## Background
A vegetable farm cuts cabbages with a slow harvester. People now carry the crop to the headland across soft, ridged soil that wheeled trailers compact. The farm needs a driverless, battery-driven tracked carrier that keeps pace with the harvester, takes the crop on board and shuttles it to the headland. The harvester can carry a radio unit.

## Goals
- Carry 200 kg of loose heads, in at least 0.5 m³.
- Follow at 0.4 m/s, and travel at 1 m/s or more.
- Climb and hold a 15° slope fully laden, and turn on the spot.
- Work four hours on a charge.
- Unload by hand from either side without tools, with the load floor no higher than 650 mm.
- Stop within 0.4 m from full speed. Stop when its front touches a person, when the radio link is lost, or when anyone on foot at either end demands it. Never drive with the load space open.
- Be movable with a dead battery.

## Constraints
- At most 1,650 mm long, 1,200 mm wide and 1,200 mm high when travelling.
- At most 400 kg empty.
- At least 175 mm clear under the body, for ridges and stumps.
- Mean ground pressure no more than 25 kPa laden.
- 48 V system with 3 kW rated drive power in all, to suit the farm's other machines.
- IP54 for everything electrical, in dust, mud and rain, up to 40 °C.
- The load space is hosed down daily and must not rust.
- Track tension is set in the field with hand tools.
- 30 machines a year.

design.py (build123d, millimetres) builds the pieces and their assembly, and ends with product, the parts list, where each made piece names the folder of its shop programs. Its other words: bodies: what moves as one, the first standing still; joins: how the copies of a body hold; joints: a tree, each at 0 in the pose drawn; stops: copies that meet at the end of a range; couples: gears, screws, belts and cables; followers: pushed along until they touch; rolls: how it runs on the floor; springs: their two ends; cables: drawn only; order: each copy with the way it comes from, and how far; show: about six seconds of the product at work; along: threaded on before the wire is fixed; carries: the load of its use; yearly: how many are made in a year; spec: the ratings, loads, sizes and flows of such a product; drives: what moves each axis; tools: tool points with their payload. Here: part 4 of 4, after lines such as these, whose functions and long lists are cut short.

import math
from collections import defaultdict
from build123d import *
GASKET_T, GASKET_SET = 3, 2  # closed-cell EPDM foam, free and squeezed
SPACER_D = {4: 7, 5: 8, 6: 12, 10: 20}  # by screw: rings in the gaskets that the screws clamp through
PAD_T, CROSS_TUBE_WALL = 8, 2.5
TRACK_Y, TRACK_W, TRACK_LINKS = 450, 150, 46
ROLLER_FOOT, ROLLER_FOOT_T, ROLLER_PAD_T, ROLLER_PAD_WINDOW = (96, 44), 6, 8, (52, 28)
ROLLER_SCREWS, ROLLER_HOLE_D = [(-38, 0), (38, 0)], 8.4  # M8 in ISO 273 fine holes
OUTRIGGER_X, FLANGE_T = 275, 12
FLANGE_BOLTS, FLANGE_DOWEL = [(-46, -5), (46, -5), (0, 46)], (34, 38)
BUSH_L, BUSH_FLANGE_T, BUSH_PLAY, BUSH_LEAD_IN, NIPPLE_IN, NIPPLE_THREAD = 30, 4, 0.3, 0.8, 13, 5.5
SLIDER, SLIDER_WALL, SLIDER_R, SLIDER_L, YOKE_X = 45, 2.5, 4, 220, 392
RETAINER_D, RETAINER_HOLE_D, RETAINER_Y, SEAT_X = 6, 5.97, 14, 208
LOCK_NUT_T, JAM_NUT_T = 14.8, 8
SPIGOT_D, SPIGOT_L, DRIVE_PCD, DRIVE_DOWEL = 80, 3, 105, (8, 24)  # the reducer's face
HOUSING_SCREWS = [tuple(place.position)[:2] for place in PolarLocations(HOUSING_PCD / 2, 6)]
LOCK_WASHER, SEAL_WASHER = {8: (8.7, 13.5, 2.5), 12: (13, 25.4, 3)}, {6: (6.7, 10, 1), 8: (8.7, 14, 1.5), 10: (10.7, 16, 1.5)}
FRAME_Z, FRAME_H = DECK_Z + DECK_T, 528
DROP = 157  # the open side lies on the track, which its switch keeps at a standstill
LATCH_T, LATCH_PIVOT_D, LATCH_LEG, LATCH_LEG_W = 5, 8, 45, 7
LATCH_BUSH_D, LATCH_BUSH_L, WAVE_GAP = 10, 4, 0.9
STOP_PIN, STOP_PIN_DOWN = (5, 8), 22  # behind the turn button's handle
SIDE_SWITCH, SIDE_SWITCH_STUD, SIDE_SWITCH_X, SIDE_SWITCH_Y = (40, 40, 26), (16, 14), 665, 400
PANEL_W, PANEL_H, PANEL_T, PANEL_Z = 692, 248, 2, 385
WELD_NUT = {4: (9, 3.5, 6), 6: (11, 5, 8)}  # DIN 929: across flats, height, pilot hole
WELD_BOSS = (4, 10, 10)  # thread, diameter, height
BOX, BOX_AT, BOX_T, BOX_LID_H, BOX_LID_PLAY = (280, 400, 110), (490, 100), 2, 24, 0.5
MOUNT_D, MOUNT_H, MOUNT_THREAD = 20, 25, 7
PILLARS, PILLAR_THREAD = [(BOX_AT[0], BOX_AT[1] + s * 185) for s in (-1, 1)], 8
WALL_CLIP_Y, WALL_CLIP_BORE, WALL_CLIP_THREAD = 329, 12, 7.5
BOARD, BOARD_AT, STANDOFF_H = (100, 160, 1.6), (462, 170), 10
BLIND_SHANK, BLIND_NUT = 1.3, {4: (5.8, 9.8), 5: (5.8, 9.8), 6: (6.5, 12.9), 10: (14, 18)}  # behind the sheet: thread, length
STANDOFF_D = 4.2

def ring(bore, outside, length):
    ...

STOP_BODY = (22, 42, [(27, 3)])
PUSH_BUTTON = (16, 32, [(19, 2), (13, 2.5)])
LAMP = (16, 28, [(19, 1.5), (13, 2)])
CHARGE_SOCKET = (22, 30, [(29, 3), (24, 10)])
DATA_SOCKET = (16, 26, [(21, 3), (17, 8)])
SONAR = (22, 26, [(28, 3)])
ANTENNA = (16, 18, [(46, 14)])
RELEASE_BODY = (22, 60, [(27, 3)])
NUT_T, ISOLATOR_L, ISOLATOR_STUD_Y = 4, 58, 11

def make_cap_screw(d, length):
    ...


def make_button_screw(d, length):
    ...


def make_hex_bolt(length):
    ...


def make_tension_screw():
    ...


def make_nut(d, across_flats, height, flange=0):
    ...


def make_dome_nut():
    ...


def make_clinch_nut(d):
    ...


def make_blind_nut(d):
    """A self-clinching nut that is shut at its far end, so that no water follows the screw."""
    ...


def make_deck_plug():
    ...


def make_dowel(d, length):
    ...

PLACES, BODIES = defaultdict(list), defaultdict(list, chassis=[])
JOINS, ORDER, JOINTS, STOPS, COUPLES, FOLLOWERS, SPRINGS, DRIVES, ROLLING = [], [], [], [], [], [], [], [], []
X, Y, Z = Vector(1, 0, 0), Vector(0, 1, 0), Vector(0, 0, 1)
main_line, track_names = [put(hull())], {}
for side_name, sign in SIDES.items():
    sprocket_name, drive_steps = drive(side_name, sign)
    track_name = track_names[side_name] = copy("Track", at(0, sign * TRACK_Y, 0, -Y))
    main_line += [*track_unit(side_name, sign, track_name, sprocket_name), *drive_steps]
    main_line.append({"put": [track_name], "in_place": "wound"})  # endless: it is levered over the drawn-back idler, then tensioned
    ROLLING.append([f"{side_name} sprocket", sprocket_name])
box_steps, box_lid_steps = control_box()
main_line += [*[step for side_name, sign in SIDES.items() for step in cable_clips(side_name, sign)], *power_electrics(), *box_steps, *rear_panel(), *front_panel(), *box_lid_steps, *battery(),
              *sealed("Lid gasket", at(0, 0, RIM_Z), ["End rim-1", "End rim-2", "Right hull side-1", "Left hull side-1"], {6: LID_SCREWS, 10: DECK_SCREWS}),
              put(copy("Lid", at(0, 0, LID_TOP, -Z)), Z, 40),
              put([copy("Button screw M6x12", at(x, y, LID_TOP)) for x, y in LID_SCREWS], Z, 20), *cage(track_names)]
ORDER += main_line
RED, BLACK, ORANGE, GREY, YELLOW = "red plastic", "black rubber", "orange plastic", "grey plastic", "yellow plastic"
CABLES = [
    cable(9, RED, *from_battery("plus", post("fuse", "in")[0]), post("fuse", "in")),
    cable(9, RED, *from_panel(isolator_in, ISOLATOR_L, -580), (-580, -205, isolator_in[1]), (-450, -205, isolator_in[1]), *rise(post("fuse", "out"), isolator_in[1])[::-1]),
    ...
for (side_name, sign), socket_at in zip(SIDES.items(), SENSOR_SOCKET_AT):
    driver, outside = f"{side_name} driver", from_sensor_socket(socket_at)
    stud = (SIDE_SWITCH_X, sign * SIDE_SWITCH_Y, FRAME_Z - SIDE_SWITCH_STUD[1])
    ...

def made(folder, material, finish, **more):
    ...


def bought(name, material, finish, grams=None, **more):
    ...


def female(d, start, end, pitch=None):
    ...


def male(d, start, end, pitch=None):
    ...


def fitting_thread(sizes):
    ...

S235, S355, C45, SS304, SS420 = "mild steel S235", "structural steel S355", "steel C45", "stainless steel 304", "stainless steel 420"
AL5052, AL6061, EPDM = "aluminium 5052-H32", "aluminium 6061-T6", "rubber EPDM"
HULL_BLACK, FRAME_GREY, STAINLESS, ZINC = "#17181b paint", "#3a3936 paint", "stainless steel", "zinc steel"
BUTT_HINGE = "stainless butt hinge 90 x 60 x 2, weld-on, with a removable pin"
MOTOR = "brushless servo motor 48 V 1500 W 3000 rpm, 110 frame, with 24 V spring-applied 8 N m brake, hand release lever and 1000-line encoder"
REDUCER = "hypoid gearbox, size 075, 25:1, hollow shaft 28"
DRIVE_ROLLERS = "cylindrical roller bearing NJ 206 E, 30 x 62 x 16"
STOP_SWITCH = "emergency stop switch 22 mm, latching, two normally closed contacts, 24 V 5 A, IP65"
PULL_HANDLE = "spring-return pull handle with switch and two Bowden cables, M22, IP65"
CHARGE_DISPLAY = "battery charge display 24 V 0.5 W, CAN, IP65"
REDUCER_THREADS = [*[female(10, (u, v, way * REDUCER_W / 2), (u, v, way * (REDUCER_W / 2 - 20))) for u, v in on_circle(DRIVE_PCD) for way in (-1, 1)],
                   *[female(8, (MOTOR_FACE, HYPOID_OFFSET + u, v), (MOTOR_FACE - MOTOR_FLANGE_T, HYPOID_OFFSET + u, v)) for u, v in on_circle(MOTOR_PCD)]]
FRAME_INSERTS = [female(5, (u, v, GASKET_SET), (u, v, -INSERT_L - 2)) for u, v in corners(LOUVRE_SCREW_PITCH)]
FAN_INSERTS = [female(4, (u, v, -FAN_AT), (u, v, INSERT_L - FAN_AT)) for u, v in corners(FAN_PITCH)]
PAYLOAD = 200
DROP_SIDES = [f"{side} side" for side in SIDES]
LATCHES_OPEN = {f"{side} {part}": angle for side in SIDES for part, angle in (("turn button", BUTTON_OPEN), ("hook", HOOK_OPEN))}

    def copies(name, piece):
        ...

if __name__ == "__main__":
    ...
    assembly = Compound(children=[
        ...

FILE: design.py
        *copies("Weld nut M6", make_nut(6, *WELD_NUT[6][:2])),  # Weld nut M6
        *copies("Weld boss M4", ring(*WELD_BOSS)),  # Weld boss M4

        *copies("Blind nut M4", make_blind_nut(4)),  # Blind nut M4
        *copies("Blind nut M5", make_blind_nut(5)),  # Blind nut M5
        *copies("Blind nut M6", make_blind_nut(6)),  # Blind nut M6
        *copies("Spacer M4", ring(4.3, SPACER_D[4], GASKET_SET)),  # Spacer M4
        *copies("Spacer M5", ring(5.3, SPACER_D[5], GASKET_SET)),  # Spacer M5
        *copies("Spacer M6", ring(6.4, SPACER_D[6], GASKET_SET)),  # Spacer M6
        *copies("Spacer M10", ring(10.5, SPACER_D[10], GASKET_SET)),  # Spacer M10
        *copies("Sealing washer M6", ring(*SEAL_WASHER[6])),  # Sealing washer M6
        *copies("Sealing washer M8", ring(*SEAL_WASHER[8])),  # Sealing washer M8
        *copies("Sealing washer M10", ring(*SEAL_WASHER[10])),  # Sealing washer M10
        *copies("Deck plug", make_deck_plug()),  # Deck plug
        *copies("Lock nut", make_nut(16, 24, LOCK_NUT_T)),  # Lock nut
        *copies("Tension screw", make_tension_screw()),  # Tension screw
        *copies("Jam nut", make_nut(16, 24, JAM_NUT_T)),  # Jam nut
        *copies("Retainer pin", make_dowel(RETAINER_D + 0.01, SLIDER)),  # Retainer pin
        *copies("Frame dowel", make_dowel(10, 20)),  # Frame dowel
        *copies("Drive dowel", make_dowel(*DRIVE_DOWEL)),  # Drive dowel
        *copies("Stop pin", make_dowel(*STOP_PIN)),  # Stop pin
        *copies("Hex bolt M12x25", make_hex_bolt(25)),  # Hex bolt M12x25
        *copies("Hex bolt M12x30", make_hex_bolt(30)),  # Hex bolt M12x30
        *copies("Lock washer", ring(*LOCK_WASHER[12])),  # Lock washer
        *copies("Lock washer M8", ring(*LOCK_WASHER[8])),  # Lock washer M8
        *copies("Washer M6", ring(6.4, 12, 1.6)),  # Washer M6
        *copies("Wave washer", ring(8.4, 16, 0.5)),  # Wave washer
        *copies("Latch bush", ring(LATCH_PIVOT_D, LATCH_BUSH_D, LATCH_BUSH_L)),  # Latch bush
        *copies("Dome nut", make_dome_nut()),  # Dome nut
        *copies("Cap screw M4x12", make_cap_screw(4, 12)),  # Cap screw M4x12
        *copies("Cap screw M4x45", make_cap_screw(4, 45)),  # Cap screw M4x45
        *copies("Cap screw M8x16", make_cap_screw(8, 16)),  # Cap screw M8x16
        *copies("Cap screw M8x25", make_cap_screw(8, 25)),  # Cap screw M8x25
        *copies("Cap screw M10x30", make_cap_screw(10, 30)),  # Cap screw M10x30
        *copies("Cap screw M10x45", make_cap_screw(10, 45)),  # Cap screw M10x45
        *copies("Button screw M3x6", make_button_screw(3, 6)),  # Button screw M3x6
        *copies("Button screw M4x8", make_button_screw(4, 8)),  # Button screw M4x8
        *copies("Button screw M4x12", make_button_screw(4, 12)),  # Button screw M4x12
        *copies("Button screw M5x12", make_button_screw(5, 12)),  # Button screw M5x12
        *copies("Button screw M6x8", make_button_screw(6, 8)),  # Button screw M6x8
        *copies("Button screw M6x10", make_button_screw(6, 10)),  # Button screw M6x10
        *copies("Button screw M6x12", make_button_screw(6, 12)),  # Button screw M6x12
        *copies("Black screw M4x10", make_button_screw(4, 10)),  # Black screw M4x10
        *copies("Black screw M5x12", make_button_screw(5, 12)),  # Black screw M5x12
        *copies("Clinch nut M4", make_clinch_nut(4)),  # Clinch nut M4
        *copies("Clinch nut M6", make_clinch_nut(6)),  # Clinch nut M6
        *copies("Standoff", ring(3, STANDOFF_D, STANDOFF_H)),  # Standoff
    ])

product = {
    "name": "Tracked field carrier",
    "yearly": 30,
    "pieces": {
        "Hull tub": made("hull_tub", S235, HULL_BLACK),
        "Right hull side": made("right_hull_side", S235, HULL_BLACK),
        "Left hull side": made("left_hull_side", S235, HULL_BLACK),
        "End rim": made("end_rim", S235, HULL_BLACK),
        "Tow eye": made("tow_eye", S235, HULL_BLACK),
        "Drive pad": made("drive_pad", S235, HULL_BLACK, threads=[female(8, (x, y, 0), (x, y, PAD_T)) for x, y in HOUSING_SCREWS]),
        "Frame pad": made("frame_pad", S235, HULL_BLACK),
        "Cross tube": made("cross_tube", S235, HULL_BLACK),
        "Rear cross tube": made("rear_cross_tube", S235, HULL_BLACK),
        "Battery tray": made("battery_tray", S235, HULL_BLACK),
        "Battery strap": made("battery_strap", S235, HULL_BLACK),
        "Rear panel": made("rear_panel", S235, HULL_BLACK),
        "Front panel": made("front_panel", S235, HULL_BLACK),
        "Hatch": made("hatch", S235, HULL_BLACK),
        "Lid": made("lid", AL5052, "#1f6fc0 paint"),
        "Lid gasket": made("lid_gasket", "foam", "black foam"),
        "Panel gasket": made("panel_gasket", "foam", "black foam"),
        "Hatch gasket": made("hatch_gasket", "foam", "black foam"),
        "Display gasket": made("display_gasket", "foam", "black foam"),
        "Louvre gasket": made("louvre_gasket", "foam", "black foam"),
        "Strap pad": made("strap_pad", "foam", "black foam"),
        "Battery pad": made("battery_pad", EPDM, BLACK),
        "Pull": made("pull", SS304, STAINLESS),
        "Driver plate": made("driver_plate", AL5052, "aluminium"),
        "Control box": made("control_box", AL5052, "aluminium"),
        "Box lid": made("box_lid", AL5052, "aluminium"),
        "Control board": made("control_board", "FR4", "green plastic"),
        "Lower beam": made("lower_beam", S235, FRAME_GREY),
        "Upper beam": made("upper_beam", S235, FRAME_GREY),
        "Outrigger": made("outrigger", S235, FRAME_GREY),
        "Guide tube": made("guide_tube", S235, FRAME_GREY),
        "Guide bush": made("guide_bush", "acetal (POM)", "black plastic"),
        "Beam cap": made("beam_cap", S235, FRAME_GREY),
        "Mitre cap": made("mitre_cap", S235, FRAME_GREY),
        "Outer cheek": made("outer_cheek", S235, FRAME_GREY),
        "Inner cheek": made("inner_cheek", S235, FRAME_GREY),
        "Slider": made("slider", S235, FRAME_GREY),
        "Frame flange": made("frame_flange", S235, HULL_BLACK, threads=[female(12, (x, y, 0), (x, y, FLANGE_T)) for x, y in FLANGE_BOLTS]),
        "Screw block": made("screw_block", S355, FRAME_GREY),
        "Roller pad": made("roller_pad", S235, FRAME_GREY, threads=[female(8, (x, y, 0), (x, y, ROLLER_PAD_T)) for x, y in ROLLER_SCREWS]),
        "Roller foot": made("roller_foot", S355, FRAME_GREY),
        "Hanger": made("hanger", S355, FRAME_GREY),
        "Wheel hub": made("wheel_hub", S355, FRAME_GREY),
        "Idler hub": made("idler_hub", S355, FRAME_GREY),
        "Idler disc": made("idler_disc", S355, FRAME_GREY),
        "Yoke": made("yoke", S355, FRAME_GREY),
        "Fork arm": made("fork_arm", S355, FRAME_GREY),
        "Sprocket hub": made("sprocket_hub", S355, FRAME_GREY),
        "Wheel axle": made("wheel_axle", C45, ZINC),
        "Idler axle": made("idler_axle", C45, ZINC),
        "Seal sleeve": made("seal_sleeve", SS420, STAINLESS),
        "Spring seat": made("spring_seat", C45, ZINC),
        "Wheel disc": made("wheel_disc", AL6061, "#9a9d9a anodised aluminium"),
        "Sprocket": made("sprocket", "wear steel 450 HB", FRAME_GREY),
        "End washer": made("end_washer", S355, ZINC),
        "Drive shaft": made("drive_shaft", "alloy steel 42CrMo4", "blackened steel"),
        "Bearing housing": made("bearing_housing", AL6061, "black anodised aluminium"),
        "Drive sleeve": made("drive_sleeve", SS420, STAINLESS),
        "Base side rail": made("base_side_rail", SS304, STAINLESS),
        "Base end rail": made("base_end_rail", SS304, STAINLESS),
        "Bearer": made("bearer", SS304, STAINLESS),
        "Deck sleeve": made("deck_sleeve", SS304, STAINLESS),
        "Deck": made("deck", SS304, STAINLESS),
        "Side rail": made("side_rail", SS304, STAINLESS),
        "Rear rail": made("rear_rail", SS304, STAINLESS),
        "Front rail": made("front_rail", SS304, STAINLESS),
        "Stile": made("stile", SS304, STAINLESS),
        "Mullion": made("mullion", SS304, STAINLESS),
        "Turn button": made("turn_button", SS304, STAINLESS),
        "Hook": made("hook", SS304, STAINLESS),
        "Latch pin": made("latch_pin", SS304, STAINLESS),
        "Keeper": made("keeper", SS304, STAINLESS),
        "Track": bought("rubber track 150 x 60 x 46 with steel cords and cores", "rubber NR", "#2b2a28 rubber", 15000),
        "Recoil spring": bought("die spring ISO 10243, extra heavy, 40 x 20, 203 free, 132 N/mm", "spring steel", "yellow paint", 850),
        "Louvre": bought("snap-on louvre of a 185 mm cabinet filter, IP54", "ASA", "white plastic"),
        "Filter mat": bought("washable mat of a 185 mm cabinet filter, G3, 10 thick", "foam", "grey foam"),
        "Filter frame": bought("outlet frame of a 185 mm cabinet filter, with M5 inserts", "ABS V0", "white plastic", threads=FRAME_INSERTS),
        "Fan frame": bought("inlet frame of a 185 mm cabinet filter, with funnel and inserts", "ABS V0", "white plastic", threads=FRAME_INSERTS + FAN_INSERTS),
        "Side mesh": bought("welded wire mesh 40 x 40 x 3, cut to the side bay", SS304, STAINLESS),
        "Rear mesh": bought("welded wire mesh 40 x 40 x 3, cut to the rear bay", SS304, STAINLESS),
        "Front mesh": bought("welded wire mesh 40 x 40 x 3, cut to the front bay", SS304, STAINLESS),
        "Hinge lower leaf": bought(BUTT_HINGE, SS304, STAINLESS),
        "Hinge upper leaf": bought(BUTT_HINGE, SS304, STAINLESS),
        "Reducer case": bought(REDUCER, "aluminium A380", "#8c9296 paint", 5200, threads=REDUCER_THREADS),
        "Reducer output": bought(REDUCER, "steel", "steel", 2400),
        "Reducer input": bought(REDUCER, "steel", "steel", 550),
        "Motor stator": bought(MOTOR, "aluminium", "black paint", 4700),
        "Motor rotor": bought(MOTOR, "steel", "steel", 2100),
        "Motor brake": bought(MOTOR, "steel", "dark grey paint", 1400),
        "Motor encoder": bought(MOTOR, "aluminium", "black paint", 300),
        "Battery": bought("LiFePO4 battery 51.2 V 80 Ah, 150 A, with BMS protection board, thermistors, fused 25 A charge port, CAN and two handles", "steel", "#30343a paint", 35000),
        "Motor driver": bought("brushless servo motor driver 48 V, 40 A rated, 80 A peak, separate 24 V logic supply, CAN, encoder input, brake chopper, quick stop and two-channel STO, with heat sink",
                               "aluminium", "#b8bcc0 paint", 1300),
        "Main fuse": bought("ANL fuse 100 A 80 V in covered holder", "PC V0", "dark grey plastic", 150),
        "Contactor": bought("sealed DC contactor 150 A 80 V with mirror contact, coil 24 V 4 W", "PBT-GF30 V0", "black plastic", 420),
        "Precharge resistor": bought("aluminium-housed precharge resistor 1 kilohm 25 W", "aluminium", "brass", 35),
        "Negative busbar": bought("covered four-stud busbar 150 A", "PBT-GF30 V0", "black plastic", 140),
        "Converter": bought("DC-DC converter 48 V to 24 V 10 A, potted", "aluminium", "aluminium", 450),
        "Terminal strip": bought("plug-in distribution terminal strip, nine ports, 24 V 6 A", "PA6 V0", "green plastic", 80),
        "Control fuse": bought("10 x 38 DC fuse 10 A 250 V in covered holder, for 16 mm2", "PA6 V0", "black plastic", 40),
        "Navigation computer": bought("fanless navigation computer 24 V 15 W", "aluminium", "dark grey paint", 600),
        "Ranging receiver": bought("two-antenna ultra-wideband ranging receiver with IMU, USB 5 V 2 W", "aluminium", "#1f6fc0 paint", 180),
        "Radio modem": bought("radio modem for the harvester link, with two-channel remote stop contacts, 5 V 1 W", "aluminium", "black paint", 60),
        "Safety controller": bought("two-channel safety controller 24 V 4 W, PL d, with monitored inputs and instant and delayed outputs", "PA6 V0", "yellow plastic", 400),
        "Brake resistor": bought("aluminium-housed braking resistor 2.2 ohm 500 W, with thermostat", "aluminium", "aluminium", 950),
        "Side switch": bought("inductive safety switch 40 x 40, 24 V, two outputs, M16 stud, IP67", "PBT-GF30", "black plastic", 90, threads=fitting_thread(SIDE_SWITCH_STUD)),
        "Safety edge": bought("self-adhesive pressure-sensitive safety edge 30 x 40 x 840, monitored, IP67", EPDM, BLACK, 480),
        "Release body": bought(PULL_HANDLE, "brass", "nickel", 160, threads=fitting_thread(RELEASE_BODY)),
        "Release handle": bought(PULL_HANDLE, "PA6", "#c0281e plastic", 45),
        "Fan": bought("axial fan 119 x 38, 24 V 18 W, 0.08 m3/s, 200 Pa", "PBT-GF30", "black plastic", 330),
        "Stop button": bought(STOP_SWITCH, SS304, STAINLESS, 50, threads=fitting_thread(STOP_BODY)),
        "Stop mushroom": bought(STOP_SWITCH, "aluminium", "#c0281e paint", 20),
        "Push button": bought("push button switch 16 mm, 24 V 2 A, IP65", SS304, STAINLESS, 20, threads=fitting_thread(PUSH_BUTTON)),
        "Lamp": bought("LED indicator lamp 16 mm, 24 V 0.3 W, IP65", "PC", "grey plastic", 10, threads=fitting_thread(LAMP)),
        "Charge socket": bought("keyed charging socket 58 V 25 A with cap, IP67", "PA6 V0", "black plastic", 35, threads=fitting_thread(CHARGE_SOCKET)),
        "Data socket": bought("M12 Ethernet panel socket with cap, IP67", "brass", "nickel", 25, threads=fitting_thread(DATA_SOCKET)),
        "Sensor socket": bought("M12 eight-pole panel socket, IP67", "brass", "nickel", 25, threads=fitting_thread(DATA_SOCKET)),
        "Ultrasonic sensor": bought("ultrasonic distance sensor 5 V 0.1 W, 60 degree beam, IP67", "PBT-GF30", "black plastic", 25, threads=fitting_thread(SONAR)),
        "Antenna": bought("puck antenna for ultra-wideband and the radio link, M16 stud, IP67", "ASA", "black plastic", 45, threads=fitting_thread(ANTENNA)),
        "Isolator": bought("key battery isolator switch 60 V 150 A, IP65", "PA6-GF30 V0", "grey plastic", 160, threads=[male(22, (0, 0, -PANEL_T), (0, 0, 12), 1)]),
        "Bezel nut": bought("bezel nut M22x1", "brass", "chrome", threads=[female(22, (0, 0, 0), (0, 0, 10), 1)]),
        "Display": bought(CHARGE_DISPLAY, "ABS", "black plastic", 90),
        "Display glass": bought(CHARGE_DISPLAY, "PC", "#6d706a plastic", 5),
        "Panel nut M16": bought("panel nut M16x1", "brass", "nickel", threads=[female(16, (0, 0, 0), (0, 0, NUT_T), 1)]),
        "Panel nut M22": bought("panel nut M22x1", "brass", "nickel", threads=[female(22, (0, 0, 0), (0, 0, NUT_T), 1)]),
        "Grommet": bought("rubber grommet for a 44 mm hole", EPDM, BLACK),
        "Loom clip": bought("self-adhesive cable clip 36 mm", "PA6", "black plastic"),
        "Wall clip": bought("screw-on cable clip 12 mm with a blind M6 insert", "PA6", "black plastic", threads=[female(6, (0, 0, 0), (0, 0, WALL_CLIP_THREAD))]),
        "Pillar": bought("hexagon pillar M4 x 110, male and female", "brass", "nickel", threads=[male(4, (0, 0, 0), (0, 0, -PILLAR_THREAD)), female(4, (0, 0, BOX[2]), (0, 0, BOX[2] - PILLAR_THREAD))]),
        "Rubber mount": bought("rubber mount 20 x 25, M6 inserts at both ends", "rubber NR", BLACK, 18, threads=[female(6, (0, 0, z), (0, 0, z + MOUNT_THREAD)) for z in (0, MOUNT_H - MOUNT_THREAD)]),
        "Door pad": {"bought": "FOOT 10x3"},
        "Wheel bearing inner ring": {"bought": "BEARING 6204"},
        "Wheel bearing outer ring": {"bought": "BEARING 6204"},
        "Drive bearing inner ring": bought(DRIVE_ROLLERS, "bearing steel 100Cr6", "steel", 90),
        "Drive bearing outer ring": bought(DRIVE_ROLLERS, "bearing steel 100Cr6", "steel", 110),
        "Wheel circlip": bought("circlip DIN 472 47 x 1.75", "spring steel", "blackened steel", flexible=True),
        "Drive circlip": bought("circlip DIN 472 62 x 2", "spring steel", "blackened steel", flexible=True),
        "Wheel seal": bought("double-lip shaft seal 28 x 47 x 7", "rubber NBR", BLACK, 13),
        "Drive seal": bought("double-lip shaft seal 45 x 62 x 8", "rubber NBR", BLACK, 20),
        "Drive O-ring": {"bought": "ORING 128x4"},
        "Grease nipple": bought("grease nipple DIN 71412 C, M6", "steel", ZINC, threads=[male(6, (0, 0, 0), (0, 0, -NIPPLE_THREAD))]),
        "Key": bought("parallel key DIN 6885 A 8 x 7 x 50", C45, "steel"),
        "Axle nut": bought("flange lock nut DIN 6927 M16", "steel", ZINC, threads=[female(16, (0, 0, 0), (0, 0, 16))]),
        "Blind weld nut M10": bought("blind weld nut M10", S235, HULL_BLACK, threads=[female(10, (0, 0, 0), (0, 0, BLIND_NUT[10][0]))]),
        "Weld nut M4": bought("weld nut DIN 929 M4", S235, HULL_BLACK, threads=[female(4, (0, 0, 0), (0, 0, WELD_NUT[4][1]))]),
        "Weld nut M6": bought("weld nut DIN 929 M6", S235, HULL_BLACK, threads=[female(6, (0, 0, 0), (0, 0, WELD_NUT[6][1]))]),
        "Weld boss M4": bought("weld boss M4, 10 x 10", S235, HULL_BLACK, threads=[female(4, (0, 0, 0), (0, 0, WELD_BOSS[2]))]),
        "Blind nut M4": bought("blind self-clinching nut M4", "steel", ZINC, threads=[female(4, (0, 0, -BLIND_SHANK), (0, 0, BLIND_NUT[4][0]))]),
        "Blind nut M5": bought("blind self-clinching nut M5", "steel", ZINC, threads=[female(5, (0, 0, -BLIND_SHANK), (0, 0, BLIND_NUT[5][0]))]),
        "Blind nut M6": bought("blind self-clinching nut M6", "steel", ZINC, threads=[female(6, (0, 0, -BLIND_SHANK), (0, 0, BLIND_NUT[6][0]))]),
        "Spacer M4": bought("spacer 4.3 x 7 x 2", SS304, STAINLESS),
        "Spacer M5": bought("spacer 5.3 x 8 x 2", SS304, STAINLESS),
        "Spacer M6": bought("spacer 6.4 x 12 x 2", SS304, STAINLESS),
        "Spacer M10": {"bought": "ISO7089 M10"},
        "Sealing washer M6": bought("bonded sealing washer M6, steel ring with NBR lip", "steel", ZINC),
        "Sealing washer M8": bought("bonded sealing washer M8, steel ring with NBR lip", "steel", ZINC),
        "Sealing washer M10": bought("bonded sealing washer M10, steel ring with NBR lip", "steel", ZINC),
        "Deck plug": bought("rubber plug for an 18 mm bore", EPDM, "grey rubber"),
        "Lock nut": {"bought": "ISO4032 M16"},
        "Tension screw": {"bought": "ROD M16x180"},
        "Jam nut": {"bought": "ISO4035 M16"},
        "Retainer pin": bought("hardened dowel pin ISO 8734 6 m6 x 45", "bearing steel 100Cr6", "steel"),
        "Frame dowel": {"bought": "ISO2338 10x20"},
        "Drive dowel": {"bought": "ISO2338 8x24"},
        "Stop pin": bought("stainless weld pin 5 x 8", SS304, STAINLESS),
        "Hex bolt M12x25": {"bought": "ISO4017 M12x25"},
        "Hex bolt M12x30": {"bought": "ISO4017 M12x30"},
        "Lock washer": bought("wedge-lock washer pair M12, 13 x 25.4 x 3", "steel", ZINC),
        "Lock washer M8": bought("wedge-lock washer pair M8, 8.7 x 13.5 x 2.5", "steel", ZINC),
        "Washer M6": {"bought": "ISO7089 M6", "finish": STAINLESS},
        "Wave washer": bought("wave spring washer 8.4 x 16 x 0.5, 1.4 free, 190 N/mm", "stainless spring steel 301", STAINLESS, flexible=True),
        "Latch bush": bought("plain bush 8 x 10 x 4", "acetal (POM)", "black plastic"),
        "Dome nut": {"bought": "DIN1587 M6", "finish": STAINLESS},
        "Cap screw M4x12": {"bought": "ISO4762 M4x12"},
        "Cap screw M4x45": {"bought": "ISO4762 M4x45"},
        "Cap screw M8x16": {"bought": "ISO4762 M8x16"},
        "Cap screw M8x25": {"bought": "ISO4762 M8x25"},
        "Cap screw M10x30": {"bought": "ISO4762 M10x30"},
        "Cap screw M10x45": {"bought": "ISO4762 M10x45"},
        "Button screw M3x6": {"bought": "ISO7380 M3x6", "finish": STAINLESS},
        "Button screw M4x8": {"bought": "ISO7380 M4x8", "finish": STAINLESS},
        "Button screw M4x12": {"bought": "ISO7380 M4x12", "finish": STAINLESS},
        "Button screw M5x12": {"bought": "ISO7380 M5x12", "finish": STAINLESS},
        "Button screw M6x8": {"bought": "ISO7380 M6x8", "finish": STAINLESS},
        "Button screw M6x10": {"bought": "ISO7380 M6x10", "finish": STAINLESS},
        "Button screw M6x12": {"bought": "ISO7380 M6x12", "finish": STAINLESS},
        "Black screw M4x10": {"bought": "ISO7380 M4x10", "finish": "black paint"},
        "Black screw M5x12": {"bought": "ISO7380 M5x12", "finish": "black paint"},
        "Clinch nut M4": {"bought": "CLINCH M4"},
        "Clinch nut M6": {"bought": "CLINCH M6"},
        "Standoff": {"bought": "STANDOFF M3x10"},
    },
    "bodies": BODIES,
    "joins": JOINS,
    "joints": JOINTS,
    "stops": STOPS,
    "couples": COUPLES,
    "followers": FOLLOWERS,
    "springs": SPRINGS,
    "drives": DRIVES,
    "rolls": {"along": X, "wheels": ROLLING},
    "tools": [{"on": "Deck-1", "at": (0, 0, FRAME_Z), "payload_kg": PAYLOAD}],
    "carries": [{"on": ["Deck-1"], "newtons": 10 * PAYLOAD}],
    # 51.2 V rail: battery (150 A) > 100 A fuse > key isolator > contactor, bridged by the precharge resistor > both drivers (36 A rated and 71 A peak each) > busbar > battery.
    #   25 mm2 as far as the contactor and from the busbar, 16 mm2 to each driver. The charging socket goes to the battery's own charge port, 2 x 4 mm2.
    # Each driver feeds its motor by 3 x 10 mm2 and reads its encoder by a screened cable. CAN runs board > right driver > left driver > battery.
    #   The same cable brings the drivers their 24 V logic supply, so that the resistor has only their capacitors to charge.
    #   Above 60 V, as when the contactor is open or a full pack refuses charge, each driver's chopper feeds its own braking resistor by 2 x 4 mm2:
    #   1.6 kW at most and 0.5 kW for good, and the laden carrier returns 0.5 kW a side at full speed down 15 degrees. The resistors lie at the air outlet.
    # 24 V rail, 10 A: isolator > 16 mm2 > 10 A fuse > converter > control board, with its own 5 A fuse. The board feeds the computer, the safety controller, and by the panel loom
    #   and terminal strip the fan, lamps, display and buttons. Its 5 V rail, 0.5 A, feeds the radio and both ultrasonic sensors; the computer's USB feeds the receiver.
    # Stop circuit, in yellow leads of its own: the safety controller watches, each on two channels, both stop buttons, the radio's stop and lost-link contacts, the safety edge,
    #   both side switches and the brake release. Any of them starts the drivers' quick stop at 3 m/s2, which is 0.4 s from full speed and 27 mm from the following speed of 0.4 m/s.
    #   After 0.5 s it opens both STO channels of each driver, and SAFE, the 24 V from which the board feeds the contactor's coil and both brakes; their clamps break the current at 20 V.
    #   Each braking resistor's thermostat opens at 200 C on an input of its own, and stops the carrier in the same way.
    #   It resets only when the contactor's mirror contact has shut. The computer stays on.
    # Without power, the pull handle on the front panel opens both brakes by Bowden cables while it is held, and the carrier is pushed or towed by its eyes.
    "cables": CABLES,
    "order": ORDER,
    "show": [
        {"move": {"roll": 900}, "seconds": 2.5},
        {"move": LATCHES_OPEN, "seconds": 0.6},
        {"move": dict.fromkeys(DROP_SIDES, DROP), "seconds": 1.2},
        {"move": dict.fromkeys(DROP_SIDES, 0), "seconds": 1.2},
        {"move": dict.fromkeys(LATCHES_OPEN, 0), "seconds": 0.5},
        {"move": {"roll": 0}, "seconds": 2},
    ],
    "spec": {"grams": 290000, "size": [None, 2 * TRACK_Y + TRACK_W, 1090], "volts": 48, "watts": 3000, "ip": 54},
}
